# Telepresence robot for live demonstrations

**Who and why**
- A network operator and its partners show remote presence at events and in offices. A distant user drives the robot, looks around, talks and shows their face.
- It drives on wheels, has a nodding screen and camera head, and wears a faceted cowl in white, blue and red.

**Use**
- Screen centre 1.2 to 1.5 m above the floor. It nods at least 25° up and 40° down.
- The driver sees the floor just ahead of the robot.
- At least 1.2 m/s indoors, on carpet and ramps up to 1:12.
- Stops from full speed within 1.2 m without tipping, also when its supply fails.
- Runs 5 hours at a mean 18 W from a 12.8 V battery; full again within 6 hours.

**Transport**
- One person brings it below 1 m high, without tools. Nothing may drop when let go halfway.
- Whatever lets it shrink holds 20 N m when upright.
- At most 600 mm wide and 600 mm long over everything, and 15 kg complete.

**Must carry**
- 3 kg of demonstration equipment, mounts and cowl included:
  - a conference camera bar, 400 mm wide, 1.0 kg, with a 1/4-20 tripod thread (ISO 1222), lens 1.0 to 1.3 m high
  - a 5G radio and a 60 Wh power pack, each 22 × 150 × 128 mm and about 0.5 kg, with two M4 threads 100 mm apart. The pack feeds radio and bar, 11 W together.

**Must fit**
- The floor dock: two contacts 54 mm apart, 101 mm above the floor, 14.6 V and 3 A.

**Making**
- 100 a year; a middle-priced product.
- The maker is a small robotics firm that prints its own plastic parts.
- No money for injection moulds. The filament printers take pieces up to 250 mm.

---

**What the brief asks of a tall, light robot**

A screen 1.3 m up on a base under 600 mm long makes tipping the first problem. I budget 12 kg, with the centre of mass about 400 mm high and 90 mm behind the front axle. Braking then tips the robot at 9.81 × 90/400 = 2.2 m/s². That limit governs drive and brakes.

On a 1:12 ramp the weight pulls back with 12 × 9.81 × 0.083 = 9.8 N, and carpet adds perhaps 3.5 N, so the wheels must push 13 N continuously.

**Two driven wheels and a caster**

Two driven front wheels, 340 mm apart, turn the robot on the spot, so the head needs no pan axis. A swivel caster carries the back. Four fixed wheels would scrub on carpet in every turn.

The battery lies low, 180 mm behind the axle. Radio and power pack stand on a deck behind the axle too, where their weight works against tipping forward.

**Belt or direct drive**

A 42 mm outrunner gives 0.18 N m. Driving a 152 mm wheel directly, two of them push 2 × 0.18/0.076 = 4.7 N, too little for the ramp. A 14-tooth and a 56-tooth pulley give 4:1. At 97 % efficiency that is 0.7 N m per wheel, or 18 N together, and 1.9 N m at peak. A belt also runs more quietly beside microphones than spur gears.

The controller holds the wheels to 168 rpm, which is 1.34 m/s. Each steel axle runs in two 608 bearings 25 mm apart. With all the weight on the front wheels, each carries 59 N, 42.5 mm outside the outer bearing. That bends the 8 mm journal to 59 × 42.5 × 32/(π × 8³) = 50 MPa.

**Stopping without tipping**

The controller limits braking to 1 m/s², which stops the robot in 1.34²/2 = 0.9 m. If supply or enable fails, a relay on each driver board joins the motor phases through resistors. A dead short would brake hard enough to tip the robot. Through 2.7 ohm per phase I estimate 1.8 m/s² at most.

**Getting below one metre**

A telescopic mast needs some 450 mm of stroke and must store as much slack in every lead to the head. A mast that pulls apart needs connectors and leaves a loose half. I fold the mast backwards by 180°, at 818 mm.

The height of the hinge has a lower limit. Folded, the top of the head comes to 2 × 818 − 1446 = 190 mm. It hangs over the deck's slot, 32 mm above the base cover, and every millimetre off the hinge's height takes two off that gap. The head hangs between radio and power pack with 9.6 mm on each side. The highest point is then the speakerphone's cradle, at about 865 mm.

**A hinge that stays where it is left**

The upper mast weighs 2.7 kg with its centre about 0.38 m from the hinge, so it pulls 10 N m when level. A latch alone would leave that to the user's hand. I make the hinge a brake. Two shoulder screws squeeze disc springs to about 1050 N each, and four clutch linings rub on steel. At a friction of 0.35 and a mean radius of 11.9 mm they hold 4 × 0.35 × 1050 × 0.0119 = 17.5 N m. Each screw seats on its shoulder, so the springs' squeeze doesn't depend on the fitter.

Upright, the end faces butt and stop the mast going forward. An M8 knob locks it against going back. Its hub sits 6 mm deep in a recess of the swinging cheek, 42 mm from the pivot. The slot by which the cheek swings off the screw opens that recess on its loaded side and leaves 9.4 mm of its width. Without any friction, 20 N m would put 476 N on it, or 8.4 MPa on the plastic.

**Mast and foot**

The tubes are 30 × 1.5 mm aluminium 6063-T6. With the base held, a 39 N push at the screen makes 20 N m at the fold and 44 N m at the mouth of the foot socket: 48 MPa on a section modulus of 912 mm³. Each tube end is bonded in a printed socket bored after printing, and keyed by an M4 screw that ends within the tube's wall.

Four M5 bolts clamp socket, 6 mm steel plate and front frame. Brass sleeves take the bolts' force, since ABS would creep under it. The plate runs back to the caster as the base's backbone.

**Head and cameras**

One servo, rated 1.2 N m, tilts the head from 30° up to 45° down. About 0.8 kg at 80 mm asks 0.6 N m. The other side runs on a 5 mm pin in a small bearing. An 8.9 inch tablet is both screen and computer.

The camera bar stands on a bent aluminium shelf, clamped to the mast, with its lens at 1159 mm. The head camera sees the floor just ahead only when it nods down, so a small floor camera hangs under the shelf.

**Making a hundred a year**

Without injection moulds, most structural pieces are filament-printed in ABS, with threaded inserts for most screws that end in them. Hinge halves are printed on their sides, so that bending runs along the layers. Bearing seats and tube sockets are bored afterwards. The base cover is larger than the printers' 250 mm and is sintered in nylon.

Flat and folded work is laser-cut: the steel plate, aluminium shelves and cowl ridge, and 3 mm ABS facets that peg onto printed ribs. Axles and fold seats are turned. Motors, servo, bearings, belts, caster, battery and tablet are bought.

**Leads through a folding mast**

Head and servo leads run inside the tubes. At the hinge they bow back towards the fold's axis in an open channel 15 mm wide, so folding neither stretches nor pinches them. A loop between neck and yoke feeds the nod. The camera bar's leads run down the back of the mast in clips.

**Assembly and service**

Each drive is built and tensioned on its carrier, then slid into its housing. Frame, plate and mast foot come first, then drives, board shelf, mast, head and covers. The cowl is bonded on the bench and slides on from the front, as its deck is slotted for the mast. Four screws let the battery down in its tray. Four bolts at the foot free the mast, once the covers are off and its leads unplugged.

**Check against the brief**

- Screen centre: met, 1334 mm. Bar lens: met, 1159 mm.
- Nod: met, 30° up and 45° down.
- Floor view: to be tested.
- Speed: met, 1.34 m/s. Ramp: met, 18 N against 13 N.
- Stopping on the level: 0.9 m under control; about 0.8 m estimated without supply. Both to be tested, with the tipping limit.
- Stopping down a 1:12 ramp under control: 0.9 m, at 1 + 9.81/12 = 1.8 m/s² against the 2.2 that tips it; to be tested.
- Stopping on a ramp without supply: missed; it slows but creeps on.
- Running time: 96/18 = 5.3 h for the robot and 60/11 = 5.5 h for the equipment. The margin is thin, and leaves the wheel brakes 96/5 − 18 = 1.2 W on average; to be tested with them and on aged cells. Five hours take 90 Wh, so cells aged by 7 % miss it: a larger battery must be chosen.
- Charging: the pack takes 1.2 A of the dock's 3 A, so the battery needs 7.5/1.8 = 4.2 h plus the final taper; to be tested.
- Stowed height: met, 865 mm, without tools.
- Staying put: 17.5 N m against 10; to be tested after wear. Whether the servo holds the head's 0.6 N m without current isn't shown; if not, the head's pivot needs a friction washer.
- 20 N m upright: to be tested; the brake takes at least 15 N m of it and the knob the rest.
- Width: met, about 505 mm from antenna tip to opposite wing tip. Length: met, about 515 mm.
- Mass: met, 12 kg by budget, and an estimated 13.8 kg if every print were solid, which leaves 1.2 kg for skids, wheel brakes and the larger battery's extra weight.
- Equipment mass: missed. Bar, radio and power pack take 2.0 of the 3 kg; cowl deck, ridge and side panels use up the rest (0.5 + 0.3 + 0.2) before facets, ribs and bar mount. The cowl must be lightened, or the buyer asked to allow more.
- Dock contacts: met, 54 mm apart and 101 mm high.
- Equipment threads: sizes met; the tripod screw reaches 6.7 mm into the bar, and the M4 screws 6 mm into radio and power pack. All are drawn 8 mm deep; the real depths must be confirmed, as a screw that bottoms doesn't clamp.
- Price: not costed; it must be before release.

**Easily tipped, and loose on a ramp**

The model that follows has neither the skids nor the wheel brakes called for here. Both hold up its release: until they are fitted and tested, no robot goes out among people.

- There is no front skid. About 12 × 9.81 × 0.09/1.33 = 8 N on the back of the head tips the robot forward, and a sill that stops the wheels dead at full speed topples it. Low skids must catch it, ahead of the wheels and also beside the caster, since a push from the side need be little harder. Their reach has to be worked out and tried with pushes and sills, within the 600 mm and clear of dock and ramp foot.
- There is no parking brake. Switched off on a ramp, it creeps down against the relays. Spring-applied brakes on both drives, held off by current only while it drives, must replace the relays: strong enough to stop it within 1.2 m down a 1:12 ramp and hold it there, too weak to tip it. Between the 1.34²/2.4 + 9.81/12 = 1.6 m/s² which that takes and the 2.2 that tips it, their torque may stray by only a sixth either way, to be tested hot, cold and worn, and their current shortens a running time that has little to spare.

A weak spot that stays open:
- The brake that holds the mast also resists lifting it: (10 + 17.5)/0.467 = 59 N at the neck. Lowering it starts with 17.5/0.467 = 37 N there, while 12 × 9.81 × 0.235/1.285 = 22 N tips the robot back over its caster. So the other hand must hold the lower mast both ways, and users must be told. The hinge needs a hand release for its springs, which must brake again when let go, unless the buyer agrees to this grip; the buyer must be asked.

design.py (build123d, millimetres) builds the pieces and their assembly, and ends with product, the parts list, where each made piece names the folder of its shop programs. Its other words: bodies: what moves as one, the first standing still; joins: how the copies of a body hold; joints: a tree, each at 0 in the pose drawn; after: joints that move first; holds_by: the pair that keeps a setting, or hand, or load; stops: copies that meet at the end of a range; couples: gears, screws, belts and cables; rolls: how it runs on the floor; cables: drawn only; order: each copy with the way it comes from, and how far; show: about six seconds of the product at work; comes_out: pulls right out; along: threaded on before the wire is fixed; in_place: wound, tied or threaded where it sits; yearly: how many are made in a year; spec: the ratings, loads, sizes and flows of such a product; drives: what moves each axis. Part 1 of 4:

FILE: design.py
"""Telepresence avatar robot: belt-driven base, folding mast, nodding tablet head, camera bar and faceted cowl."""
from math import acos, atan2, cos, degrees, dist, pi, radians, sin, tan

from build123d import *


X, Y, UP = (1, 0, 0), (0, 1, 0), (0, 0, 1)
LEFT, RIGHT, FRONT, BACK, DOWN = (-1, 0, 0), X, (0, -1, 0), Y, (0, 0, -1)
SIDES = (-1, 1)
CLEAR = {2: 2.4, 2.5: 2.9, 3: 3.4, 4: 4.5, 5: 5.5, 8: 8.5}
INSERT_LENGTH = {3: 6, 4: 8}
WASHER = {3: (7, 3.2, 0.5), 4: (9, 4.3, 0.8), 5: (15, 5.3, 2), 6.35: (10.8, 6.5, 1.8)}
CLINCH_HOLE, STANDOFF_HOLE = 5.4, 4.2
EDGE_BREAK = 0.3  # milled on the cut edges of stiffener plate, cowl deck and cowl ridge, which are drawn square
BEARING_PRESS, PIN_PRESS, PLUG_GRIP, BOND_GAP = 0.08, 0.02, 0.04, 0.2
TIE_LOOP, TIE_W, TIE_T, SADDLE_W = (18, 8), 3.6, 1.2, 16
DOWEL_D, DOWEL_HOLE, DOWEL_SHORT, DOWEL_LONG, DOWEL_PROUD, DOWEL_SEAT = 3, 3.3, 8, 20, 1.8, 2

# Wheels
WHEEL_R, RIM_R, TYRE_W, HALF_TRACK = 76, 64, 24, 170
HUB_OUT, RIM_BORE, WHEEL_RIBS, CAP_BEAD_AT, CAP_BEAD = 6.6, 60, 6, 16, 0.6
HUB_BORE, HUB_RECESS, BACKING_WASHER, WHEEL_WASHER = 10, 31, (30, 10.5, 2.5), (25, 5.3, 1.5)  # 2 kN on the screw is 5 MPa on the hub
CASTER_Y, CASTER_TRAIL, CASTER_R, CASTER_W = 300, 25, 30, 22

# Drive: X runs from the axle to the motor, Z outward from the robot's middle plane
POD_R, POD_WALL, POD_RISE = 33, 2.5, 20
POD_IN, POD_KNEE, POD_OUT, POD_HEEL, POD_FLOOR, POD_BLEND = 48, 88, 156, 45, 6, 10
BELT_PITCH, BELT_W, BELT_T, BELT_Z, BELT_CENTRES = 3, 9, 1.3, 135, 72.2  # HTD 255-3M-9
MOTOR_TEETH, WHEEL_TEETH, PULLEY_L, SET_SCREW_Z = 14, 56, 17, 13.8  # 4 : 1
MOTOR_D, MOTOR_L, MOTOR_SHAFT, MOTOR_FLAT, MOTOR_PCD, MOTOR_TRAVEL = 42, 30, 5, 2, 25, 3
CARRIER_Z, CARRIER_T, LID_T = 125, 6, 3
CARRIER_TOP, CARRIER_R = CARRIER_Z + CARRIER_T, POD_R - POD_WALL - 0.2
CUP_D, CUP_BORE, CUP_FLOOR, CUP_PILOT, CUP_WINDOWS, WIRE_ANGLE, WIRE_R = 49, 44, 2, 6, (-60, 60), 110, 25.6
MOTOR_Z, MAGNET, CUP_PILOT_D = CARRIER_Z - CUP_FLOOR, (6, 3), MOTOR_D + 0.1
BEARING_D, BEARING_W, SPACER_L, COLLAR_L, SPACER_D, SPACER_BORE = 22, 7, 18, 5, 12, 8.2  # 608
INNER_BEARING_Z = CARRIER_TOP - 2 * BEARING_W - SPACER_L
AXLE_Z, AXLE_L, AXLE_D, JOURNAL_D, SEAT_D, AXLE_FLAT = 84, 92, 12, 7.99, 9.96, 5  # journal 8 g6
AXLE_THREAD, RELIEF_W, RELIEF_D, AXLE_TAP_L = 11, 3, 6.2, 8
JOURNAL_END, SEAT_START = CARRIER_TOP - AXLE_Z, HALF_TRACK - TYRE_W / 2 - AXLE_Z
FLAT_AT, FLAT_L, DRIVE_PIN_AT = BELT_Z + SET_SCREW_Z - AXLE_Z, 10, SEAT_START + BACKING_WASHER[2] + 2
ENCODER_Z, ENCODER_BOARD = MOTOR_Z - 36, [(-32, -16), (15, -16), (26.5, -5), (26.5, 5), (15, 16), (-32, 16)]
ENCODER_PEG, ENCODER_PEGS = 2, [tuple(Vector((CUP_D + CUP_BORE) / 4, 0).rotate(Axis.Z, a))[:2] for a in (0, 150)]
ENCODER_HOLES = [(-27, -12), (-27, 12)]
POD_BOSSES = [(x, s * y) for x, y in ((46, 26.5), (85.5, 23)) for s in SIDES]
POD_BOLTS = [(x, s * y) for x, y in ((38, 15), (87, 12)) for s in SIDES]
SIGHT_HOLE, SIGHT_X, SIGHT_Z = 4, 39, 137  # a probe through it tries the belt's tension
POD_PORT, POD_PORT_D = 70, 20  # passes the motor's plug

# Base
FRAME_FRONT, FRAME_BACK, FRAME_BOTTOM, FRAME_TOP, FRAME_WALL, WELL_FRONT = -8, 104, 56, 156, 9, 4
NOSE_W, NOSE_Y, NOSE_Z, NOSE_TOP = 80, -43, 74, 110
CONTACT_X, CONTACT_W, CONTACT_T, CONTACT_R, CONTACT_SCREW_Y, CONTACT_LEAD_Y = 27, 10, 0.5, 1, -32, -23
CONTACT_STROKE = 2  # the dock, whose hollows hold the wheels, presses each crown back with 4 N until it meets the nose
CONTACT_PATH = [(-20, NOSE_Z - CONTACT_T / 2), (NOSE_Y + 1, NOSE_Z - CONTACT_T / 2), (NOSE_Y - CONTACT_STROKE, NOSE_TOP - 9), (NOSE_Y + 1, NOSE_TOP - 3)]
SWITCH_X, SWITCH_Z, SWITCH_SIZE, SWITCH_HOLES = -19, 134, (22, 18, 40), [(-6, 8), (6, 8)]
PLATE_Z, PLATE_T = 80, 6
PLATE_TOP = PLATE_Z + PLATE_T
PLATE_OUTLINE = [(38, 8), (38, 106), (120, 106), (132, 140), (133, 178), (126, 208), (89, 290), (40, 334)]
BATTERY, BATTERY_Y, BATTERY_Z, BATTERY_SOCKET, BATTERY_SOCKET_Z = (151, 94, 65), 180, 43, (8, 16, 8), 98
BATTERY_PAD, BATTERY_PAD_X, BATTERY_GAP = (12, 80, 6), 55, 4  # foam squeezed by a third
BATTERY_BAY, BAY_NOTCH, BATTERY_PLUG_L, TRAY_Z = (153, 96), (42, 28), 16, 36
TRAY_HOLES = [(s * 88, BATTERY_Y + y) for s in SIDES for y in (-26, 26)]
TRAY_POCKET, TRAY_POCKET_X = (17, 34, 32), 88.5  # lightens the wall between each pair of screws
SHEET_T, SHEET_R = 1.5, 1.5
SHELF_W, SHELF_Z, SHELF_TONGUE, STANDOFF_H, BOARD_T = 200, 112, (98, 27), 8, 1.6
SHELF_PATH = [(BATTERY_Y + y, z + SHEET_T / 2) for y, z in ((-73, PLATE_TOP), (-55, PLATE_TOP), (-55, SHELF_Z), (65, SHELF_Z), (65, PLATE_TOP), (110, PLATE_TOP))]
SHELF_HOLES = [(s * 70, BATTERY_Y + y) for y in (-66, 76) for s in SIDES]
BOARD_Z, HUB_Z = SHELF_Z + STANDOFF_H, PLATE_TOP + STANDOFF_H
DRIVER_BOARD, MOTION_BOARD, POWER_BOARD, HUB_BOARD, BOARD_MARGIN = (56, 56), (72, 46), (110, 48), (90, 32), 4
DRIVER_AT, MOTION_AT, POWER_AT, HUB_AT = {s: (s * 67, 159) for s in SIDES}, (0, 154), (30, 215), (0, 271)
BRAKE_STRIP = 15  # each driver board runs on past its front screws, for the brake relay and its resistors
DRIVER_PLUGS = {"motor": (0, -21.5), "power": (12, 22), "control": (-10, 23.5)}
MOTION_PLUGS = {"encoder -1": (-19, -18), "light": (6.5, -18), "encoder 1": (19, -18),
                "driver -1": (-31, 0), "driver 1": (31, 0), "usb": (-1, 18), "power": (20, 18)}
POWER_PLUGS = {"battery": (36, 16), "switch": (16, -17), "dock": (16, 17.5), "driver 1": (0, -17), "driver -1": (-12, -17),
               "motion": (-26, -18), "hub": (-40, -18), "servo": (7.5, 8), "pack": (-14, 19)}
ENCODER_PLUG, HUB_SUPPLY = (-27, 0), (-27, -7)
HUB_PORTS = {"radio": (-27, 7), "front camera": (-9, -7), "camera bar": (-9, 7), "floor camera": (9, -7), "tablet": (9, 7),
             "speakerphone": (27, -7), "motion board": (27, 7)}
USB_SOCKET, USB_TONGUE, USB_PLUG, USB_C_TONGUE = (14, 6.5, 14), (12, 4.5, 9), (16, 8, 26), (8.3, 2.4, 6.6)  # USB Standard-A and Type-C
USB_MOUTH_Z = HUB_Z + BOARD_T + USB_SOCKET[2]
LIGHT_Y, LIGHT_PORT = 96, 7
LIMITER_D, LIMITER_L, LIMITER_FLANGE = 6, 10, (9, 1)
COVER_PLAN = [(0, 52), (62, 60), (112, 86), (140, 142), (132, 212), (96, 294), (48, 340), (0, 352)]
COVER_ROWS, COVER_CENTRE, COVER_WALL = [(78, 1), (104, 0.995), (129, 0.95), (146, 0.84), (155, 0.68), (158, 0.54)], 150, 2.2
PILLARS = [(s * x, y) for x, y in ((110, 136), (60, 274)) for s in SIDES]
SPINE_HOLES = [(s * x, y) for x, y in ((30, -1), (40, 97)) for s in SIDES]

# Mast
MAST_Y, MAST_D, MAST_WALL, SOCKET_BORE, HARNESS_BORE = 50, 30, 1.5, 30.3, 25  # each socket is bored for a bond line of 0.15
SOCKET_D, SOCKET_FLANGE, SOCKET_TOP, NUT_WELL = 44, (74, 78, 8), 206, 16
SOCKET_SLEEVE = (8, CLEAR[5], SOCKET_FLANGE[2])  # one in the socket and one in the frame: each bolt's 3 kN, at 3 N m, passes through metal only
SOCKET_HOLES = [(s * 28, MAST_Y + y) for s in SIDES for y in (-30, 30)]
LOWER_TUBE, UPPER_TUBE = (126, 776), (834, 1306)
SOCKET_KEY, LOWER_KEY, UPPER_KEY, NECK_KEY, KEY_HEAD = 194, 752, 852, 1285, 23.6
SADDLE_Y, SADDLE_Z = 79, 106
MAST_COLLAR_D, MAST_COLLAR_BORE, MAST_COLLAR_H, MAST_COLLARS, LEAD_OFFSET = 33, 30.4, 19, (691, 882, 1034), 25

# Fold: heights from the plane in which the two halves butt
FOLD_Z, FOLD_OFFSET, KNUCKLE_R, KNUCKLE_W, HINGE_W, HINGE_D = 818, 30, 15, 52, 70, 44
LOWER_HINGE_ROWS = [(-108, 38, 38, 18), (-94, 46, 41, 17), (-78, 57, 43, 13), (-54, HINGE_W, HINGE_D, 8)]
UPPER_HINGE_ROWS = [(18, HINGE_W, HINGE_D, 8), (37, 58, 43, 12), (51, 48, 41, 16), (64, 39, 38, 17)]
FOLD_PIN_D, FOLD_PIN_HEAD, FOLD_PIN_L, FOLD_PIN_THREAD = 9.96, (16, 7), 20, (8, 13)  # ISO 7379
# With its shoulder seated, each pin squeezes its springs by 1.8 to 1050 N, of which 0.3 of settling leaves 940. Four linings on steel, at a friction
#   of 0.35, then hold 17.5 N m new and 15.5 settled; the upper mast weighs 10 N m when level
FRICTION_WASHER, DISC_SPRING, DISC_FREE, DISC_FITTED, DISCS = (2 * KNUCKLE_R, 16, 1), (28, 10.2, 1), 1.9, 1.3, 3
PRESSURE_T, PRESSURE_X, ANCHOR_AT, ANCHOR_PIN, ANCHOR_DEPTH = 2, HINGE_W / 2 + FRICTION_WASHER[2], (11, -46), (5, 16), 12
FORK_X, FOLD_PIN_X = KNUCKLE_W / 2 + FRICTION_WASHER[2], PRESSURE_X + PRESSURE_T + DISCS * DISC_FITTED
FOLD_SEAT_HOLE, FOLD_SEAT_L, FOLD_SEAT_FLANGE, FOLD_SEAT_EDGE = 18, 17.5, 2.5, 0.5
FOLD_SEAT_D, SHOULDER_DEPTH = FOLD_SEAT_HOLE - BOND_GAP, KNUCKLE_W / 2 - FOLD_PIN_X + FOLD_PIN_L
BUSH_D, BUSH_L = 14, HINGE_W / 2 - FORK_X
LOCK_Y, LOCK_Z, LOCK_D, LOCK_L, LOCK_HUB, LOCK_EYE, LOCK_BOSS, LOCK_RECESS, LOCK_TURNS = -7, -20, 8, 50, 18, 13, 3, 6, 6
TEE_NUT_X, TEE_NUT_D, TEE_NUT_L, TEE_NUT_FLANGE = -19, 10, 15, (22, 1.5)
FOLD_PIN_HOLE, BUFFER_X, BUFFER_Z, BUFFER_T = 10, 16, 42, 3
CHANNEL_W, CHANNEL_ENDS, HARNESS_Y, HARNESS_BOW = 15, (-40, 14), 6, 26  # the bow holds 18 of harness, and the fold draws 17

# Speakerphone
SPEAKER_D, SPEAKER_T, SPEAKER_Z, SPEAKER_STEP = 117, 33, 803, 26
SPEAKER_FACE_D, SPEAKER_SEAM = 107, 0.8
CRADLE_D, CRADLE_H, CRADLE_FLOOR, CRADLE_SPAN, CRADLE_BACK = 123, 32, 3, 139, 26
CRADLE_LOBE, CRADLE_LOBE_D, CRADLE_EAR_RISE = (45, -34), 22, 8
CRADLE_HOLES, SPEAKER_LEAD_Z, CLIP_W = [(s * 17, z) for s in SIDES for z in (-44, -24)], 10, 20

# Camera bar
BAR_W, BAR_H, BAR_Z, BAR_FRONT, BAR_BACK, BARREL_D, BARREL_L = 400, 56, 1159, -80, -10, 80, 85
BAR_SHELF_W, BAR_SHELF_T, BAR_SHELF_R, BAR_SHELF_Z, BAR_POST_Y = 172, 3, 5, 1115, -42
BAR_LIP_Y = BAR_BACK - BAR_POST_Y + 0.9 + BAR_SHELF_T / 2
BAR_SHELF_PATH = [(-32, BAR_SHELF_T / 2), (BAR_LIP_Y, BAR_SHELF_T / 2), (BAR_LIP_Y, 26)]
ARM_Z, ARM_T, ARM_W, CLAMP_R, CLAMP_W, CLAMP_EAR, CLAMP_GAP, CLAMP_SCREW_X = 1063, 20, 24, 22, 74, 11, 1, 29
CLAMP_FLAT, KEY_HOLE = 21, 4.2
POST_D, POST_R, POST_NECK, POST_NECK_H, POST_H, TRIPOD_HOLE = 26, 2, 21, 8, BAR_SHELF_Z - ARM_Z - ARM_T, 6.8
POST_DOWELS = [(s * 7.2, 0) for s in SIDES]
FLOOR_CAMERA, FLOOR_CAMERA_Y, FLOOR_CAMERA_PITCH, FLOOR_CAMERA_SINK, FLOOR_LENS = (27, 11, 6), -23, 20, 4.5, (6, 1.5)  # under the shelf, ahead of the post

# Neck: sizes from the tilt axis
TILT_Y, TILT_Z, TILT_DOWN, TILT_UP, TILT_OVERRUN = 18, 1285, 45, 30, 3
NECK_MAST = MAST_Y - TILT_Y
NECK_ROWS = [(-64, 36, 36, 17, NECK_MAST), (-48, 52, 48, 18, 27), (-30, 73, 66, 16, 21), (-16, 76, 72, 12, 18)]
TOWER_W, TOWER_TOP, TOWER_BROW, NECK_TIE_Y = 48, 50, 34, 2
SERVO, SERVO_FACE, SERVO_AXIS, HORN_D, HORN_PCD = (34, 28.5, 46.5), 22, 11.25, 20.5, 16
SERVO_HOLES = [(s * 11, z) for s in SIDES for z in (-8, 32)]
SERVO_COVER_HOLES = [(20, -6), (20, 42)]
SERVO_PLUG, SERVO_PLUG_AT = (4, 8, 10), (-2, SERVO[1] / 2, 28)  # keyed JST EH plug, half of it in the servo's back
LEAD_WINDOW = (SERVO[1] / 2, 37, 22.5, 37)  # from the cover to the wiring chamber: the servo slides in and out with its lead plugged
YOKE_IN, YOKE_OUT, YOKE_R, YOKE_WEB, YOKE_TIE_Z, STOP_R, STOP_ANGLE = 24.5, 37, 15, 5, 76, 22, 70
YOKE_FACE, YOKE_WEB_Z = (34, 70), 44
IDLER_D, IDLER_W, YOKE_PIN_D, YOKE_PIN_L, PIN_GRIP, KEEPER_T = 16, 5, 5, 24, 6, 8.4  # 625
YOKE_EYE, YOKE_SLOT, KEEPER_BUSH, KEEPER_BORE = 10.5, 5.6, (10.45, 12), 5.05

# Head: sizes from the middle of the carrier's floor
HEAD_Y, HEAD_Z, TABLET, DISPLAY, TABLET_PAD = -36, 1333.5, (225, 153, 8), (180, 137), (36, 120, 2)
TRAY_FLOOR, TRAY_RIM, PAD_SQUEEZED, PLUG_NOTCH, TABLET_PLUG = 3, 1.6, 1.4, 16, (4, 12, 18)
YOKE_HOLES = [(s * 30.5, z) for s in SIDES for z in (-7, 15)]
TAIL_HOLES = [(s * 15, 58) for s in SIDES]
CAMERA_POD, CAMERA_POD_Z, CAMERA_POD_FRONT, CAMERA_POD_BACK, CAMERA_POD_WALL = (60, 47, 36), 76.8, -24, 18, 2
LENS_Z, LENS_D = 95, 16
CAMERA_HOLES, CAMERA_BOARD_Y = [(s * 9.5, LENS_Z + 9.5) for s in SIDES], -5
SHELL_HOLES = [(s * 21, CAMERA_POD_Z + 12) for s in SIDES]

# Cowl: corners are (across the flank, up the crest, above the flank); a facet is its plane, its outline and its two pegs
RIDGE_AT, RIDGE_RAKE, RIDGE_FOLD, FACET_T, WING_LIFT = (0, -106, 250), 30, 70, 3, 16
RIDGE_L, RIDGE_LAND, RIDGE_FLANK = 251, 3, [(56, -16), (150, -16), (165, 100), (135, 206), (92, 219), (12, 251)]
WING = [(63, 24), (243, 247), (89, 194), (25, 315), (-7, 304), (26, 173), (-1, 164)]
UNDERWING = [(80, 38), (102, 38), (124, 64), (178, 90), (193, 118), (254, 244), (108, 186), (50, 151)]
WING_RIB_FOOT = [(80, 39), (100, 39), (243, 231), (238, 233), (108, 184), (53, 150)]
WING_RIB_TOP = [(72, 42), (76, 42), (230, 232), (225, 233), (100, 188), (48, 150)]
WING_RIB_WINDOW = [(81, 62), (190, 196), (106, 172), (63, 144)]
FANG_TIP, CHEEK_KNEE, CHEEK_TIP, FANG_ROOT = (16, -126, 4), (110, -5, 20), (170, 119, 31), (94, 34, 8)
CHEEK = [FANG_TIP, CHEEK_TIP, CHEEK_KNEE], [FANG_TIP, (150, -51), (171, -49), CHEEK_TIP, CHEEK_KNEE], [(74, -70), (144, 36)]
FANG = [FANG_TIP, CHEEK_KNEE, FANG_ROOT], [FANG_TIP, CHEEK_KNEE, FANG_ROOT, (72, 28)], [(58, -56), (88, 10)]
GUSSET = [CHEEK_KNEE, CHEEK_TIP, FANG_ROOT], [CHEEK_KNEE, (160, 99), (114, 66), FANG_ROOT], [(111, 18), (129, 48)]
CHEEK_RIB = [(68, -8), (28, -108), (144, -44), (158, 76), (128, 58), (100, 28), (80, 22)]
WING_DOWELS, CHEEK_RIB_DOWELS = [(82, 68), (108, 172)], [(104, -4), (146, 56)]
DECK_Z, DECK_T, DECK_BACK, DECK_LIP_W, DECK_LIP_Z, DECK_FLANGE_Z = 163, 2, 284, 280, 146, 190
PANEL_X, PANEL_T = 152, 3
PANEL = [(-64, 168), (-40, 150), (88, 140), (200, 146), (284, 166), (284, 192), (228, 246), (-7, 272)]
PANEL_HOLES = [(y, 179) for y in (24, 140, 256)]
DECK_PATH = [(s * (PANEL_X - DECK_T / 2), z) for s, z in ((-1, DECK_FLANGE_Z), (-1, DECK_Z + DECK_T / 2), (1, DECK_Z + DECK_T / 2), (1, DECK_FLANGE_Z))]
DECK_LIP_PATH = [(0, DECK_Z + DECK_T / 2), (FRAME_FRONT - DECK_T, DECK_Z + DECK_T / 2), (FRAME_FRONT - DECK_T, DECK_LIP_Z)]
DECK_TOP, DECK_NOTCH = DECK_Z + DECK_T, (26, -3)
BRACKET_AT, BRACKET_W, BRACKET_FOOT, BRACKET_FLANGE, BRACKET_PITCH, BRACKET_SCREW = (110, 90), 40, 34, 30, 20, 24
BRACKET_T, BRACKET_STUD = 3, 18
UNIT, UNIT_X, UNIT_Y, UNIT_HOLES, PORT_Y, PORT_Z = (22, 150, 128), 135, 185, (-50, 50), 15, 116
ANTENNA_L, PLUG_L = 151, 39


def seat(x, y, z, way):
    """A screw's place: its head stands toward way."""
    return Plane((x, y, z), z_dir=way).location


def under(seats, depth):
    return [s * Pos(0, 0, -depth) for s in seats]


def on_washers(seats, d):
    return under(seats, -WASHER[d][2])


def opposite(seats, grip):
    return [s * Pos(0, 0, -grip) * Rot(180, 0, 0) for s in seats]


def within(frames, seats):
    return [f * s for f in frames for s in seats]


def corner_holes(size, at=(0, 0)):
    return [(at[0] + i * (size[0] / 2 - BOARD_MARGIN), at[1] + j * (size[1] / 2 - BOARD_MARGIN)) for i in SIDES for j in SIDES]


def on_circle(pcd, count=4):
    return [(pcd / 2 * cos(radians(a)), pcd / 2 * sin(radians(a))) for a in range(0, 360, 360 // count)]


def both_halves(half):
    return half + [(-x, y) for x, y in reversed(half) if x]


def other_side(place, thickness=0):
    """The place on the left of a flat piece that lies at place on the right: the same piece, turned over."""
    plane = Plane(place)
    origin, x, z = (Vector(-v.X, v.Y, v.Z) for v in (plane.origin, plane.x_dir, plane.z_dir))
    return Plane(origin + z * thickness, x, -z).location


def facet_plane(facet):
    a, b, c = map(Vector, facet[0])
    normal = (b - a).cross(c - a)
    return Plane(a, b - a, normal if normal.Z > 0 else -normal)


def on_facet(facet, points):
    plane = facet_plane(facet)
    return [tuple(plane.to_local_coords(plane.intersect(Axis((*p[:2], 0), UP))))[:2] for p in points]


def pulley_r(teeth):
    return teeth * BELT_PITCH / pi / 2 - 0.38


# Frames of the groups
PODS = [Plane((0, 0, WHEEL_R), (0, cos(radians(POD_RISE)), sin(radians(POD_RISE))), (s, 0, 0)).location for s in SIDES]
FOLD, NECK, HEAD = Pos(0, MAST_Y, FOLD_Z), Pos(0, TILT_Y, TILT_Z), Pos(0, HEAD_Y, HEAD_Z)
CRADLE = Pos(0, MAST_Y - CRADLE_BACK, SPEAKER_Z) * Rot(90, 0, 0)
BAR = Pos(0, BAR_BACK, BAR_Z) * Rot(90, 0, 0)
RIDGE = Pos(RIDGE_AT) * Rot(90 - RIDGE_RAKE, 0, 0)
FLANK = RIDGE * Rot(0, RIDGE_FOLD / 2, 0)
FLANK_NORMAL = Plane(FLANK).z_dir
BRACKET_LEAN, BRACKET_TURN = 90 - degrees(acos(FLANK_NORMAL.Z)), degrees(atan2(FLANK_NORMAL.X, -FLANK_NORMAL.Y))
BRACKET_KNEE = (FLANK * Pos(*BRACKET_AT, -SHEET_T - BRACKET_T / 2)).position
BRACKET_H = BRACKET_KNEE.Z - DECK_TOP
BRACKET_PATH = [(BRACKET_FOOT, BRACKET_T / 2), (0, BRACKET_T / 2), (0, BRACKET_H),
                (BRACKET_FLANGE * sin(radians(BRACKET_LEAN)), BRACKET_H + BRACKET_FLANGE * cos(radians(BRACKET_LEAN)))]
BRACKETS = [Pos(s * BRACKET_KNEE.X, BRACKET_KNEE.Y, DECK_TOP) * Rot(0, 0, s * BRACKET_TURN) for s in SIDES]

# Screw seats, each in the frame of its group
POD_SEATS = [Pos(x, y, POD_IN + POD_FLOOR) for x, y in POD_BOLTS]
LID_SEATS = [Pos(x, y, POD_OUT) for x, y in POD_BOSSES]
LID_INSERTS = [Pos(x, y, CARRIER_Z) for x, y in POD_BOSSES]
MOTOR_SEATS = [Pos(BELT_CENTRES + x, y, CARRIER_TOP) for x, y in on_circle(MOTOR_PCD)]
ENCODER_SEATS = [seat(BELT_CENTRES + x, y, ENCODER_Z - BOARD_T, DOWN) for x, y in ENCODER_HOLES]
SOCKET_SEATS = [Pos(x, y, PLATE_TOP + SOCKET_FLANGE[2]) for x, y in SOCKET_HOLES]
SOCKET_NUTS = opposite(SOCKET_SEATS, PLATE_T + 2 * SOCKET_SLEEVE[2])
CONTACT_SEATS = [seat(s * CONTACT_X, CONTACT_SCREW_Y, NOSE_Z - CONTACT_T, DOWN) for s in SIDES]
SWITCH_SEATS = [seat(SWITCH_X + x, WELL_FRONT, SWITCH_Z + z, BACK) for x, z in SWITCH_HOLES]
SPINE_SEATS = [Pos(x, y, FRAME_TOP + 3) for x, y in SPINE_HOLES]
TRAY_SEATS = [seat(x, y, PLATE_Z - LIMITER_L, DOWN) for x, y in TRAY_HOLES]
SHELF_SEATS = [Pos(x, y, PLATE_TOP + SHEET_T) for x, y in SHELF_HOLES]
BOARD_HOLES = [p for size, at in ((DRIVER_BOARD, DRIVER_AT[-1]), (DRIVER_BOARD, DRIVER_AT[1]), (MOTION_BOARD, MOTION_AT),
                                  (POWER_BOARD, POWER_AT)) for p in corner_holes(size, at)]
HUB_HOLES = corner_holes(HUB_BOARD, HUB_AT)
STANDOFFS = [Pos(x, y, SHELF_Z) for x, y in BOARD_HOLES] + [Pos(x, y, PLATE_TOP) for x, y in HUB_HOLES]
COVER_SEATS = [seat(x, y, PLATE_Z, DOWN) for x, y in PILLARS]
DECK_SEATS = [Pos(x, y, DECK_TOP) for x, y in PILLARS]
MAST_SEATS = {z: seat(KEY_HEAD, MAST_Y, z, RIGHT) for z in (SOCKET_KEY, LOWER_KEY, UPPER_KEY, NECK_KEY)}
LOCK_SEAT = seat(HINGE_W / 2 + LOCK_BOSS - LOCK_RECESS, LOCK_Y, LOCK_Z, RIGHT)
PIVOTS = [seat(0, FOLD_OFFSET, 0, (s, 0, 0)) for s in SIDES]
BUSH_SEATS, KNUCKLE_SEATS = under(PIVOTS, -HINGE_W / 2), under(PIVOTS, -KNUCKLE_W / 2)
DISC_SEATS = [seat(0, 0, PRESSURE_X + PRESSURE_T + (k + k % 2) * DISC_FITTED, DOWN if k % 2 else UP) for k in range(DISCS)]
ANCHOR_SEATS = [seat(s * HINGE_W / 2, *ANCHOR_AT, (s, 0, 0)) for s in SIDES]
LOCK_INSERT = seat(TEE_NUT_X, LOCK_Y, LOCK_Z, LEFT)
CRADLE_SEATS = [Pos(x, y, CRADLE_FLOOR) for x, y in CRADLE_HOLES]
CLAMP_SEATS = [seat(s * CLAMP_SCREW_X, CLAMP_EAR, ARM_T / 2, BACK) for s in SIDES]
POST_SEATS = [seat(x, y, z, way) for z, way in ((0, DOWN), (POST_H, UP)) for x, y in POST_DOWELS]
ARM_SEATS = [Pos(x, BAR_POST_Y - MAST_Y + y, ARM_T) for x, y in POST_DOWELS]
KEY_SEAT = seat(0, CLAMP_FLAT, ARM_T / 2, BACK)
LOWER_TUBE_KEYS = [seat(MAST_D / 2, 0, z - LOWER_TUBE[0], RIGHT) for z in (SOCKET_KEY, LOWER_KEY)]
UPPER_TUBE_KEYS = [seat(MAST_D / 2, 0, z - UPPER_TUBE[0], RIGHT) for z in (UPPER_KEY, NECK_KEY)] + [seat(0, MAST_D / 2, ARM_Z + ARM_T / 2 - UPPER_TUBE[0], BACK)]
SERVO_SEATS = [seat(SERVO_FACE - SERVO[0] - 8, y, z, LEFT) for y, z in SERVO_HOLES]
SERVO_COVER_SEATS = [seat(TOWER_W / 2, y, z, RIGHT) for y, z in SERVO_COVER_HOLES]
HORN_SEATS = [seat(YOKE_IN + 7, y, z, RIGHT) for y, z in on_circle(HORN_PCD, 8)]
STOP_AT = (STOP_R * cos(radians(STOP_ANGLE)), STOP_R * sin(radians(STOP_ANGLE)))
YOKE_PINS = [seat(-YOKE_OUT, *at, LEFT) for at in ((0, 0), STOP_AT)]
KEEPER_MOUTH = seat(KEEPER_BUSH[1] - YOKE_OUT, 0, 0, RIGHT)
KEEPER_SEAT = seat(-YOKE_OUT - PIN_GRIP, STOP_AT[0] / 2, STOP_AT[1] / 2, LEFT)
YOKE_SEATS = [seat(x, 0, z, FRONT) for x, z in YOKE_HOLES]
TAIL_SEATS = [seat(x, 0, z, FRONT) for x, z in TAIL_HOLES]
SHELL_SEATS = [seat(x, 4, z, BACK) for x, z in SHELL_HOLES]
CAMERA_SEATS = [seat(x, CAMERA_BOARD_Y + BOARD_T, z, BACK) for x, z in CAMERA_HOLES]
FLOOR_CAMERA_SEATS = [Pos(s * FLOOR_CAMERA_PITCH / 2, FLOOR_CAMERA_Y, BAR_SHELF_T) for s in SIDES]
PANEL_SEATS = [seat(s * (PANEL_X + PANEL_T), y, z, (s, 0, 0)) for s in SIDES for y, z in PANEL_HOLES]
BRACKET_SEATS = [Pos(s * BRACKET_PITCH / 2, BRACKET_SCREW, BRACKET_T) for s in SIDES]
STUD_SEATS = [Pos(s * BRACKET_PITCH / 2, 0, BRACKET_H) * Rot(90 - BRACKET_LEAN, 0, 0) * Pos(0, BRACKET_STUD, SHEET_T + BRACKET_T / 2) for s in SIDES]
UNIT_SEATS = [seat(s * UNIT_X, UNIT_Y + y, DECK_Z, DOWN) for s in SIDES for y in UNIT_HOLES]


# ---------------------------------------------------------------- features

ON, BELOW = (Align.CENTER, Align.CENTER, Align.MIN), (Align.CENTER, Align.CENTER, Align.MAX)
CUT = Mode.SUBTRACT


def rod(d, z0, z1, at=((0, 0),), mode=Mode.ADD):
    """Cylinders from z0 to z1 at each place."""
    with Locations(*at), Locations((0, 0, z0)):
        Cylinder(d / 2, z1 - z0, align=ON, mode=mode)


def cross_rod(d, x0, x1, y=0, z=0, mode=Mode.ADD):
    rod(d, x0, x1, [seat(0, y, z, RIGHT)], mode)


def block(x0, x1, y0, y1, z0, z1, mode=Mode.ADD):
    with Locations((x0, y0, z0)):
        Box(x1 - x0, y1 - y0, z1 - z0, align=Align.MIN, mode=mode)


def holes(seats, d, depth):
    rod(d, -depth, 0, seats, CUT)


def counterbores(seats, d, height):
    rod(d, 0, height, seats, CUT)


def lead_ins(seats, d, size=0.6):
    with Locations(*seats):
        Cone(d / 2, d / 2 + size, size, align=BELOW, mode=CUT)


def insert_holes(seats, thread):
    holes(seats, thread + 1, INSERT_LENGTH[thread] + 1.5)


def key_hole(frame, height):
    """A bonded tube is clocked and kept by an M4 screw, whose tip ends within the tube's wall and leaves the bore to the harness."""
    seats = [frame.inverse() * MAST_SEATS[height]]
    insert_holes(seats, 4)
    counterbores(seats, 9, 20)


def outline(points, plane=Plane.XY, radius=0):
    """A polygon with rounded corners."""
    clockwise = sum(a[0] * b[1] - a[1] * b[0] for a, b in zip(points, points[1:] + points[:1])) < 0
    with BuildSketch(plane) as sketch:
        Polygon(*(points[::-1] if clockwise else points), align=None)
        if radius:
            fillet(sketch.vertices(), radius)
    return sketch.sketch


def rounded(z, width, depth, radius, y=0, plane=Plane.XY):
    with BuildSketch(plane.offset(z)) as sketch, Locations((0, y)):
        RectangleRounded(width, depth, radius)
    return sketch.sketch


def link(a, ra, b, rb, plane=Plane.XY):
    """Two circles and the tangents between them."""
    heading, spread = atan2(b[1] - a[1], b[0] - a[0]), acos((ra - rb) / dist(a, b))
    on_a, on_b = ([(c[0] + r * cos(heading + t), c[1] + r * sin(heading + t)) for t in (spread, far, -spread)] for c, r, far in ((a, ra, pi), (b, rb, 0)))
    with BuildSketch(plane) as sketch:
        with BuildLine():
            ThreePointArc(*on_a)
            Line(on_a[2], on_b[2])
            ThreePointArc(*on_b[::-1])
            Line(on_b[0], on_a[0])
        make_face()
    return sketch.sketch


def pod_section(z, radius, start=0):
    return link((start, 0), radius, (BELT_CENTRES, 0), radius, Plane.XY.offset(z))


def bent_section(path, plane, thickness=SHEET_T, radius=SHEET_R):
    """The section of a bent sheet whose middle runs along path."""
    points = [Vector(p) for p in path]
    normals = [Vector(UP).cross(b - a).normalized() for a, b in zip(points, points[1:])]
    mitres = [normals[0], *((m + n) / (1 + m.dot(n)) for m, n in zip(normals, normals[1:])), normals[-1]]
    right, left = ([p + m * s * thickness / 2 for p, m in zip(points, mitres)] for s in SIDES)
    with BuildSketch(plane) as sketch:
        Polygon(*right, *left[::-1], align=None)
        for k in range(1, len(points) - 1):
            inner, outer = (left[k], right[k]) if normals[k - 1].cross(normals[k]).Z > 0 else (right[k], left[k])
            fillet(sketch.vertices().sort_by_distance(inner)[0], radius)
            fillet(sketch.vertices().sort_by_distance(outer)[0], radius + thickness)
    return sketch.sketch


def turned(profile):
    revolve(outline(profile, Plane.XZ), Axis.Z)


def rim_of(builder, end, axis=Axis.Z):
    """The outer edges of the first (0) or last (-1) flat face along an axis."""
    return builder.faces().filter_by(axis).sort_by(axis)[end].outer_wire().edges()


# ---------------------------------------------------------------- drive

def sight_holes():
    """In both flats, as the left drive is the right one turned over."""
    holes([seat(SIGHT_X, POD_R, SIGHT_Z, BACK)], SIGHT_HOLE, 2 * POD_R)


def make_drive_housing():
    ledge_r, mouth = POD_R - POD_WALL - 1.5, POD_OUT - LID_T - 0.4
    with BuildPart() as housing:
        loft([pod_section(POD_IN, POD_R, POD_HEEL), pod_section(POD_KNEE, POD_R)], ruled=True)
        extrude(pod_section(POD_KNEE, POD_R), mouth - POD_KNEE)
        fillet(housing.edges().filter_by_position(Axis.Z, POD_KNEE - 1, POD_KNEE + 1).sort_by(Axis.X)[0], POD_BLEND)
        loft([pod_section(POD_IN + POD_FLOOR, ledge_r, POD_HEEL - 5), pod_section(POD_KNEE + 1, ledge_r)], ruled=True, mode=CUT)
        extrude(pod_section(POD_KNEE + 1, ledge_r), CARRIER_Z - POD_KNEE, mode=CUT)
        rod(8, POD_IN + POD_FLOOR - 1, CARRIER_Z, POD_BOSSES)
        extrude(pod_section(CARRIER_Z, POD_R - POD_WALL), mouth - CARRIER_Z, mode=CUT)
        chamfer(housing.edges().group_by(Axis.Z)[-1], 0.5)
        insert_holes(LID_INSERTS, 3)
        holes(POD_SEATS, CLEAR[4], POD_FLOOR)
        rod(POD_PORT_D, POD_IN, POD_IN + POD_FLOOR, [(POD_PORT, 0)], CUT)
        sight_holes()
    return housing.part


def make_drive_carrier():
    """Carries both wheel bearings, and the motor in tensioning slots whose screws all stand clear of the belt"""
    bearings = [Pos(0, 0, CARRIER_TOP), seat(0, 0, INNER_BEARING_Z, DOWN)]
    with BuildPart() as carrier:
        extrude(pod_section(CARRIER_Z, CARRIER_R), CARRIER_T)
        rod(BEARING_D + 9, INNER_BEARING_Z, CARRIER_Z)
        extrude(outline([(14, CARRIER_Z), (44, CARRIER_Z), (14, INNER_BEARING_Z + 4)], Plane.XZ), 2, both=True)
        rod(BEARING_D - 3, INNER_BEARING_Z, CARRIER_TOP, mode=CUT)
        holes(bearings, BEARING_D - BEARING_PRESS, BEARING_W)
        lead_ins(bearings, BEARING_D - BEARING_PRESS)
        rod(CLEAR[3], CARRIER_Z, CARRIER_TOP, POD_BOSSES, CUT)
        with BuildSketch(Plane.XY.offset(CARRIER_Z)), Locations((BELT_CENTRES, 0)):
            SlotCenterToCenter(MOTOR_TRAVEL, 9)
            with Locations(*on_circle(MOTOR_PCD)):
                SlotCenterToCenter(MOTOR_TRAVEL, CLEAR[3])
        extrude(amount=CARRIER_T, mode=CUT)
    return carrier.part


def make_motor_cup():
    """Centred on the stator, it slides with the motor, pegs the encoder board on the rotor's axis and keeps the phase wires off the bell"""
    rim, r = ENCODER_Z - MOTOR_Z, CUP_D / 2
    with BuildPart() as cup:
        rod(CUP_D, rim, CUP_FLOOR)
        for x, y in ENCODER_HOLES:
            extrude(link((x, y), 3.5, (0.7 * x, 0.7 * y), 3.5, Plane.XY.offset(rim)), CUP_FLOOR - rim)
        rod(CUP_PILOT_D, rim, 0, mode=CUT)
        rod(CUP_BORE, rim, -CUP_PILOT, mode=CUT)
        lead_ins([seat(0, 0, -CUP_PILOT, DOWN)], CUP_PILOT_D)
        rod(9, 0, CUP_FLOOR, mode=CUT)
        rod(CLEAR[3], 0, CUP_FLOOR, on_circle(MOTOR_PCD), CUT)
        with Locations(*[Rot(0, 0, a) for a in CUP_WINDOWS]):  # room for the housing's bosses, and air for the motor
            block(19, r + 1, -7, 7, rim, CUP_FLOOR, CUT)
        block(-r - 6, -19, -8, 8, rim, rim + 12, CUT)  # room for the encoder's plug
        with Locations(Rot(0, 0, WIRE_ANGLE)):  # the wires leave by a window and lie outside the wall, under a hook
            block(19, r + 1, -6.5, 6.5, -10, 0, CUT)
            block(r - 1.5, WIRE_R + 2.8, 3.5, 5.5, rim, rim + 10)
            block(WIRE_R + 1.2, WIRE_R + 2.8, -4.5, 5.5, rim, rim + 10)
        rod(ENCODER_PEG, rim - 2, rim, ENCODER_PEGS)
        chamfer(cup.edges().group_by(Axis.Z)[0], 0.3)
        holes([seat(x, y, rim, DOWN) for x, y in ENCODER_HOLES], 1.8, 8)
    return cup.part


def make_drive_lid():
    skirt = POD_OUT - LID_T - CARRIER_TOP
    with BuildPart() as lid:
        extrude(pod_section(POD_OUT - LID_T, POD_R), LID_T)
        chamfer(rim_of(lid, -1), 1)
        extrude(pod_section(CARRIER_TOP, CARRIER_R), skirt)
        extrude(pod_section(CARRIER_TOP, CARRIER_R - 1.7), skirt, mode=CUT)
        rod(7.2, CARRIER_TOP, POD_OUT - LID_T, POD_BOSSES)
        holes(LID_SEATS, CLEAR[3], skirt + LID_T)
        lead_ins(LID_SEATS, CLEAR[3], 1.7)
        rod(AXLE_D + 1.5, CARRIER_TOP, POD_OUT, mode=CUT)
        sight_holes()
    return lid.part


def make_axle():
    """M8 end, bearing journal, pulley seat with its flat, wheel seat with cross hole and M5 end"""
    journal, relief, body, wheel_seat = JOURNAL_D / 2, RELIEF_D / 2, AXLE_D / 2, SEAT_D / 2
    with BuildPart() as axle:
        turned([(0, 0), (3, 0), (4, 1), (4, AXLE_THREAD), (relief, AXLE_THREAD), (relief, AXLE_THREAD + RELIEF_W),
                (journal, AXLE_THREAD + RELIEF_W), (journal, JOURNAL_END), (body, JOURNAL_END), (body, SEAT_START),
                (wheel_seat, SEAT_START), (wheel_seat, AXLE_L - 0.5), (wheel_seat - 0.5, AXLE_L), (0, AXLE_L)])
        block(-body, body, AXLE_FLAT, body, FLAT_AT - FLAT_L / 2, FLAT_AT + FLAT_L / 2, CUT)
        holes([seat(0, body, DRIVE_PIN_AT, BACK)], 3, AXLE_D)
        holes([Pos(0, 0, AXLE_L)], 5, AXLE_TAP_L)
    return axle.part


def make_sleeve(outer, bore, length):
    with BuildPart() as sleeve:
        rod(outer, 0, length)
        rod(bore, 0, length, mode=CUT)
    return sleeve.part


def make_flanged_sleeve(outer, bore, length, flange):
    with BuildPart() as sleeve:
        rod(outer, -length, 0)
        rod(flange[0], -flange[1], 0)
        rod(bore, -length, 0, mode=CUT)
    return sleeve.part


def make_bearing_spacer():
    return make_sleeve(SPACER_D, SPACER_BORE, SPACER_L)


def make_axle_collar():
    return make_sleeve(SPACER_D, SPACER_BORE, COLLAR_L)


def make_wheel():
    """Its reamed hub is clamped between two wide steel washers, and stands 0.6 past the axle's end."""
    half, web, groove = TYRE_W / 2, 3 - TYRE_W / 2, TYRE_W / 2 - CAP_BEAD_AT
    with BuildPart() as wheel:
        turned([(0, -half), (RIM_R, -half), (RIM_R, half - 0.8), (RIM_R - 0.8, half), (RIM_BORE + 0.5, half), (RIM_BORE, half - 0.5),
                (RIM_BORE, groove + 0.9), (RIM_BORE + CAP_BEAD + 0.2, groove + 0.3), (RIM_BORE + CAP_BEAD + 0.2, groove - 0.8), (RIM_BORE, groove - 1.4),
                (RIM_BORE, web), (17, web), (15, HUB_OUT), (0, HUB_OUT)])
        with PolarLocations(RIM_R / 2 + 5, WHEEL_RIBS), Locations((0, 0, web)):
            Box(RIM_R - 16, 3, HUB_OUT - web - 1, align=ON)  # ribs
        rod(HUB_BORE, -half, half, mode=CUT)
        rod(HUB_RECESS, -half, BACKING_WASHER[2] - half, mode=CUT)
        block(-1.55, 1.55, -10.5, 10.5, -half, BACKING_WASHER[2] + 4 - half, CUT)  # slot for the drive pin
    return wheel.part


def make_tyre():
    with BuildPart() as tyre:
        with BuildSketch(Plane.XZ) as section:
            with Locations(((WHEEL_R + RIM_R) / 2, 0)):
                Rectangle(WHEEL_R - RIM_R, TYRE_W)
            fillet(section.vertices().group_by(Axis.X)[-1], 8)
        revolve(axis=Axis.Z)
    return tyre.part


def make_hub_cap():
    """Its long tabs pass between the ribs and snap into the groove of the rim."""
    skirt, bead, end = RIM_BORE - 0.2, RIM_BORE + CAP_BEAD, -CAP_BEAD_AT - 2
    with BuildPart() as cap:
        turned([(0, 0), (skirt - 1.4, 0), (skirt - 1.4, end), (skirt - 0.3, end), (bead, -CAP_BEAD_AT - 0.2), (bead, 0.4 - CAP_BEAD_AT),
                (skirt, 1 - CAP_BEAD_AT), (skirt, 0), (RIM_R + 2, 0), (RIM_R + 2, 1.2), (RIM_R + 1.2, 2), (0, 2)])
        with PolarLocations(RIM_BORE, WHEEL_RIBS):
            Box(20, 48, -end, align=BELOW, mode=CUT)
    return cap.part


def make_motor_stator():
    with BuildPart() as stator:
        rod(MOTOR_D, -6, 0)
        rod(14, -9, -6)
        rod(MOTOR_D - 7, -24, -9)
        rod(MOTOR_SHAFT + 0.04, -24, 0, mode=CUT)
        holes(on_circle(MOTOR_PCD), 3, 5.5)
    return stator.part


def make_motor_rotor():
    shaft_end = BELT_Z + PULLEY_L - MOTOR_Z
    with BuildPart() as rotor:
        rod(MOTOR_D, -MOTOR_L, -6.5)
        chamfer(rim_of(rotor, 0), 1.5)
        rod(MOTOR_D - 6, 3 - MOTOR_L, -6.5, mode=CUT)
        rod(MOTOR_SHAFT, -MOTOR_L, shaft_end)
        rod(MAGNET[0] + 3, -MOTOR_L - 2, -MOTOR_L)
        rod(MAGNET[0] + 0.05, -MOTOR_L - 2, -MOTOR_L, mode=CUT)  # the turned seat that centres the encoder's magnet
        block(-3, 3, MOTOR_FLAT, 3, shaft_end - 8, shaft_end, CUT)
    return rotor.part


def make_pulley(teeth, bore, hub, set_screw, flanged=False):
    with BuildPart() as pulley:
        with BuildSketch(Plane.XY.offset(-0.5)):
            Circle(pulley_r(teeth))
            with PolarLocations(pulley_r(teeth) - 0.3, teeth):
                Circle(0.9, mode=CUT)
        extrude(amount=BELT_W + 1)
        rod(hub, BELT_W + 0.5, PULLEY_L)
        if flanged:
            rod(2 * pulley_r(teeth) + 4, 0, 1, [(0, 0, -1.5), (0, 0, BELT_W + 0.5)])
        rod(bore, -2, PULLEY_L, mode=CUT)
        counterbores([seat(0, 0, SET_SCREW_Z, BACK)], set_screw, hub)
    return pulley.part


def make_belt():
    big, small = pulley_r(WHEEL_TEETH), pulley_r(MOTOR_TEETH)
    with BuildPart() as belt:  # teeth left off
        extrude(link((0, 0), big + BELT_T, (BELT_CENTRES, 0), small + BELT_T), BELT_W)
        extrude(link((0, 0), big, (BELT_CENTRES, 0), small), BELT_W, mode=CUT)
    return belt.part

# ---------------------------------------------------------------- base

def make_front_frame():
    """The spine between the drive housings, with the docking nose."""
    well = POD_IN - FRAME_WALL
    spine = [(FRAME_FRONT, FRAME_TOP), (FRAME_FRONT, 86), (36, FRAME_BOTTOM), (FRAME_BACK, FRAME_BOTTOM), (FRAME_BACK, FRAME_TOP)]
    nose = [(NOSE_Y, NOSE_Z), (-18, NOSE_Z), (0, FRAME_BOTTOM), (40, FRAME_BOTTOM), (FRAME_FRONT + 2, SWITCH_Z + 2), (NOSE_Y, NOSE_TOP)]
    pedestal = [(NOSE_Y, NOSE_TOP), (FRAME_FRONT, NOSE_TOP), (FRAME_FRONT, SWITCH_Z), (FRAME_FRONT - SWITCH_SIZE[1] - 2, SWITCH_Z)]
    with BuildPart() as frame:
        extrude(outline(spine, Plane.YZ), POD_IN, both=True)
        fillet(frame.edges().filter_by(Axis.Z).group_by(Axis.Y)[0], 5)
        extrude(outline(nose, Plane.YZ), NOSE_W / 2, both=True)
        fillet(frame.edges().filter_by(Axis.Z).group_by(Axis.Y)[0], 3)
        extrude(outline(pedestal, Plane.YZ.offset(SWITCH_X)), 15, both=True)
        block(-well, well, WELL_FRONT, FRAME_BACK, PLATE_Z, FRAME_TOP, CUT)
        block(-33, 33, -27, WELL_FRONT, PLATE_Z + 5, NOSE_TOP + 6, CUT)
        rod(10, FRAME_TOP - 12, FRAME_TOP, SPINE_HOLES[2:])
        for s in SIDES:  # room for each contact to spring back
            block(s * CONTACT_X - CONTACT_W / 2 - 1, s * CONTACT_X + CONTACT_W / 2 + 1, NOSE_Y, NOSE_Y + CONTACT_STROKE + 3, NOSE_Z, NOSE_TOP - 2, CUT)
        rod(5, NOSE_Z, PLATE_Z + 5, [(s * CONTACT_X, CONTACT_LEAD_Y) for s in SIDES], CUT)
        rod(10, NOSE_TOP, SWITCH_Z, [(SWITCH_X, FRAME_FRONT - SWITCH_SIZE[1] / 2)], CUT)
        rod(LIGHT_PORT, FRAME_BOTTOM, PLATE_Z, [(0, LIGHT_Y)], CUT)
        holes(within(PODS, [Pos(POD_PORT, 0, POD_IN)]), POD_PORT_D, FRAME_WALL)
        insert_holes(within(PODS, under(POD_SEATS, POD_FLOOR)), 4)
        insert_holes(under(CONTACT_SEATS, CONTACT_T) + under(SPINE_SEATS, 3), 3)
        holes(SWITCH_SEATS, CLEAR[3], WELL_FRONT - FRAME_FRONT)
        holes(SOCKET_NUTS, SOCKET_SLEEVE[0], SOCKET_SLEEVE[2])
        counterbores(SOCKET_NUTS, NUT_WELL, PLATE_Z - FRAME_BOTTOM)
    return frame.part


def spine_half(way):
    """The spine's top is parted at the mast, so that either half lifts off"""
    with BuildPart() as cover:
        extrude(rounded(FRAME_TOP, 2 * POD_IN, FRAME_BACK - FRAME_FRONT, 5, (FRAME_BACK + FRAME_FRONT) / 2), DECK_Z - FRAME_TOP)
        fillet(rim_of(cover, -1), 2.5)
        rod(SOCKET_D + 1, FRAME_TOP, DECK_Z, [(0, MAST_Y)], CUT)
        extrude(rounded(FRAME_TOP, 20, 26, 4, FRAME_BACK), DECK_Z - FRAME_TOP, mode=CUT)  # for the leads of camera bar, floor camera, radio and power pack
        holes(SPINE_SEATS, CLEAR[3], 3)
        counterbores(SPINE_SEATS, 6.2, 5)
        split(bisect_by=Plane((0, MAST_Y, 0), z_dir=way).offset(0.3))
    return cover.part


def make_spine_cover():
    return spine_half(FRONT)


def make_spine_hatch():
    return spine_half(BACK)


def make_stiffener_plate():
    """Steel backbone from the mast socket to the caster"""
    with BuildPart() as plate:
        extrude(outline(both_halves(PLATE_OUTLINE), radius=2), PLATE_T)
        extrude(rounded(0, *BATTERY_BAY, 3, BATTERY_Y), PLATE_T, mode=CUT)
        with BuildSketch(), Locations((BATTERY_BAY[0] / 2, BATTERY_Y)):  # way for the battery's plug and lead
            RectangleRounded(2 * BAY_NOTCH[0], BAY_NOTCH[1], 10)
        extrude(amount=PLATE_T, mode=CUT)
        rod(CLEAR[8], 0, PLATE_T, [(0, CASTER_Y)], CUT)
        rod(LIGHT_PORT, 0, PLATE_T, [(0, LIGHT_Y)], CUT)
        rod(CLEAR[5], 0, PLATE_T, SOCKET_HOLES + PILLARS, CUT)
        rod(4, 0, PLATE_T, TRAY_HOLES + SHELF_HOLES, CUT)
    return plate.part


def cover_section(z, size):
    with BuildSketch(Plane.XY.offset(z)) as section:
        with BuildLine():
            Spline(*[(x * size, COVER_CENTRE + (y - COVER_CENTRE) * size) for x, y in both_halves(COVER_PLAN)], periodic=True)
        make_face()
    return section.sketch


def make_base_cover():
    """The teardrop shell, too large for the filament bed and so sintered in nylon"""
    with BuildPart() as cover:
        loft([cover_section(z, size) for z, size in COVER_ROWS])
        loft([cover_section(z - COVER_WALL, size - 0.016) for z, size in COVER_ROWS], mode=CUT)
        block(-POD_IN - 0.6, POD_IN + 0.6, 0, FRAME_BACK + 0.6, FRAME_BOTTOM, DECK_Z, CUT)
        extrude(link((0, 0), POD_R + 1, (BELT_CENTRES, 0), POD_R + 1, Plane(PODS[1])), POD_OUT, both=True, mode=CUT)
        motor = (PODS[1] * Pos(BELT_CENTRES, 0)).position
        block(-POD_OUT, POD_OUT, 0, motor.Y + POD_R + 1.2, FRAME_BOTTOM, motor.Z + 3, CUT)
        rod(12, PLATE_TOP, DECK_Z, PILLARS)
        insert_holes(under(COVER_SEATS, PLATE_T) + under(DECK_SEATS, DECK_T), 4)
    return cover.part


def make_battery_tray():
    """The belly: four screws let it down with the battery"""
    with BuildPart() as tray:
        loft([rounded(TRAY_Z, 190, 106, 22, BATTERY_Y), rounded(TRAY_Z + 16, 201, 114, 26, BATTERY_Y), rounded(PLATE_Z, 206, 118, 28, BATTERY_Y)])
        extrude(rounded(BATTERY_Z - BATTERY_GAP, *BATTERY_BAY, 3, BATTERY_Y), BATTERY[2], mode=CUT)
        chamfer(tray.faces().sort_by(Axis.Z)[-1].inner_wires().edges(), 1)
        with Locations((0, BATTERY_Y, BATTERY_Z - BATTERY_GAP)):  # crush ribs take up the battery's size tolerance
            for pitch in ((BATTERY_BAY[0], BATTERY[1] / 2), (BATTERY[0] / 2, BATTERY_BAY[1])):
                with GridLocations(*pitch, 2, 2):
                    Cone(1, 0.5, PLATE_Z - BATTERY_Z, align=ON)
        with BuildSketch(Plane.XY.offset(PLATE_Z)), Locations(*[(s * TRAY_POCKET_X, BATTERY_Y) for s in SIDES]):
            RectangleRounded(*TRAY_POCKET[:2], 3)
        extrude(amount=-TRAY_POCKET[2], mode=CUT)
        holes(TRAY_SEATS, LIMITER_D + 0.2, LIMITER_L)
        counterbores(under(TRAY_SEATS, LIMITER_FLANGE[1]), LIMITER_FLANGE[0] + 0.5, PLATE_Z - TRAY_Z)
    return tray.part


def make_battery():
    with BuildPart() as battery:
        extrude(rounded(0, *BATTERY[:2], 3), BATTERY[2])
        with Locations(((BATTERY[0] + BATTERY_SOCKET[0]) / 2, 0, BATTERY_SOCKET_Z - BATTERY_Z)):
            Box(*BATTERY_SOCKET)  # keyed XT60 socket
            Box(BATTERY_SOCKET[0], BATTERY_SOCKET[1] - 2, BATTERY_SOCKET[2] - 2 - PLUG_GRIP, mode=CUT)
    return battery.part


def make_battery_plug():
    depth, width, height = BATTERY_SOCKET
    with BuildPart() as plug:
        block(0, BATTERY_PLUG_L, -width / 2, width / 2, -height / 2, height / 2)
        block(1 - depth, 0, 1 - width / 2, width / 2 - 1, 1 - height / 2, height / 2 - 1)
    return plug.part


def make_battery_pad():
    return make_case(BATTERY_PAD, 4)


def make_tablet_pad():
    return make_case(TABLET_PAD, 4)


def make_board_shelf():
    """Bridges the battery, holds it down and carries the boards; the hub stands low on its tongue, with room for plugs above"""
    (width, length), end = SHELF_TONGUE, SHELF_PATH[-1][0]
    with BuildPart() as shelf:
        extrude(bent_section(SHELF_PATH, Plane.YZ), SHELF_W / 2, both=True)
        with Locations((0, end - length / 2, PLATE_TOP)), GridLocations(SHELF_W + width, 0, 2, 1):
            Box(SHELF_W, length, SHEET_T, align=ON, mode=CUT)
        holes(SHELF_SEATS, CLEAR[5], SHEET_T)
        counterbores(STANDOFFS, STANDOFF_HOLE, SHEET_T)
    return shelf.part


def make_board(size, front=0):
    with BuildPart() as board:
        extrude(rounded(0, size[0], size[1] + front, 2, -front / 2), BOARD_T)
        rod(3.2, 0, BOARD_T, corner_holes(size), CUT)
    return board.part


def make_driver_board():
    return make_board(DRIVER_BOARD, BRAKE_STRIP)


def make_motion_board():
    return make_board(MOTION_BOARD)


def make_power_board():
    return make_board(POWER_BOARD)


def make_encoder_board():
    """The cup's two pegs, one on each side of the sensor, set it on the magnet's axis"""
    with BuildPart() as board:
        extrude(outline(ENCODER_BOARD, radius=2), BOARD_T)
        rod(2.7, 0, BOARD_T, ENCODER_HOLES, CUT)
        rod(ENCODER_PEG + 0.2, 0, BOARD_T, ENCODER_PEGS, CUT)
    return board.part


def make_usb_hub():
    with BuildPart() as hub:
        add(make_board(HUB_BOARD))
        with Locations((0, 0, BOARD_T)):
            with Locations(HUB_SUPPLY):
                Box(7.5, 6, 7, align=ON)
            with Locations(*HUB_PORTS.values()):  # the tablet's Type-C socket is as large as the others
                Box(*USB_SOCKET, align=ON)
                with Locations((0, 0, USB_SOCKET[2])):
                    Box(USB_TONGUE[0] - PLUG_GRIP, *USB_TONGUE[1:], align=BELOW, mode=CUT)
    return hub.part


def make_usb_plug():
    width, depth, height = USB_PLUG
    with BuildPart() as plug:
        extrude(rounded(0, width, depth, 2), height - 6)
        rod(6, 0, height)
        Box(*USB_TONGUE, align=BELOW)
    return plug.part


def make_charging_contact():
    with BuildPart() as contact:
        extrude(bent_section(CONTACT_PATH, Plane.YZ, CONTACT_T, CONTACT_R), CONTACT_W / 2, both=True)
        rod(CLEAR[3], NOSE_Z - CONTACT_T, NOSE_Z, [(0, CONTACT_SCREW_Y)], CUT)
    return contact.part


def make_main_switch():
    width, depth, height = SWITCH_SIZE
    with BuildPart() as switch:
        extrude(rounded(0, width, depth, 1.5, -depth / 2), height)
        extrude(outline([(-depth, 6), (-depth - 1, 6), (-depth - 1.5, height / 2), (-depth - 4, height - 6), (-depth, height - 6)], Plane.YZ), width / 2 - 3, both=True)
        holes([seat(x, 0, z, BACK) for x, z in SWITCH_HOLES], 3, 6)
    return switch.part


def make_case(size, radius):
    with BuildPart() as case:
        extrude(rounded(0, size[0], size[1], radius), size[2])
    return case.part


def make_caster_stem():
    with BuildPart() as stem:
        turned([(0, -14), (9, -14), (9, -12), (6, -12), (6, -5), (17, -5), (17, 0), (4, 0), (4, 17), (0, 17)])
    return stem.part
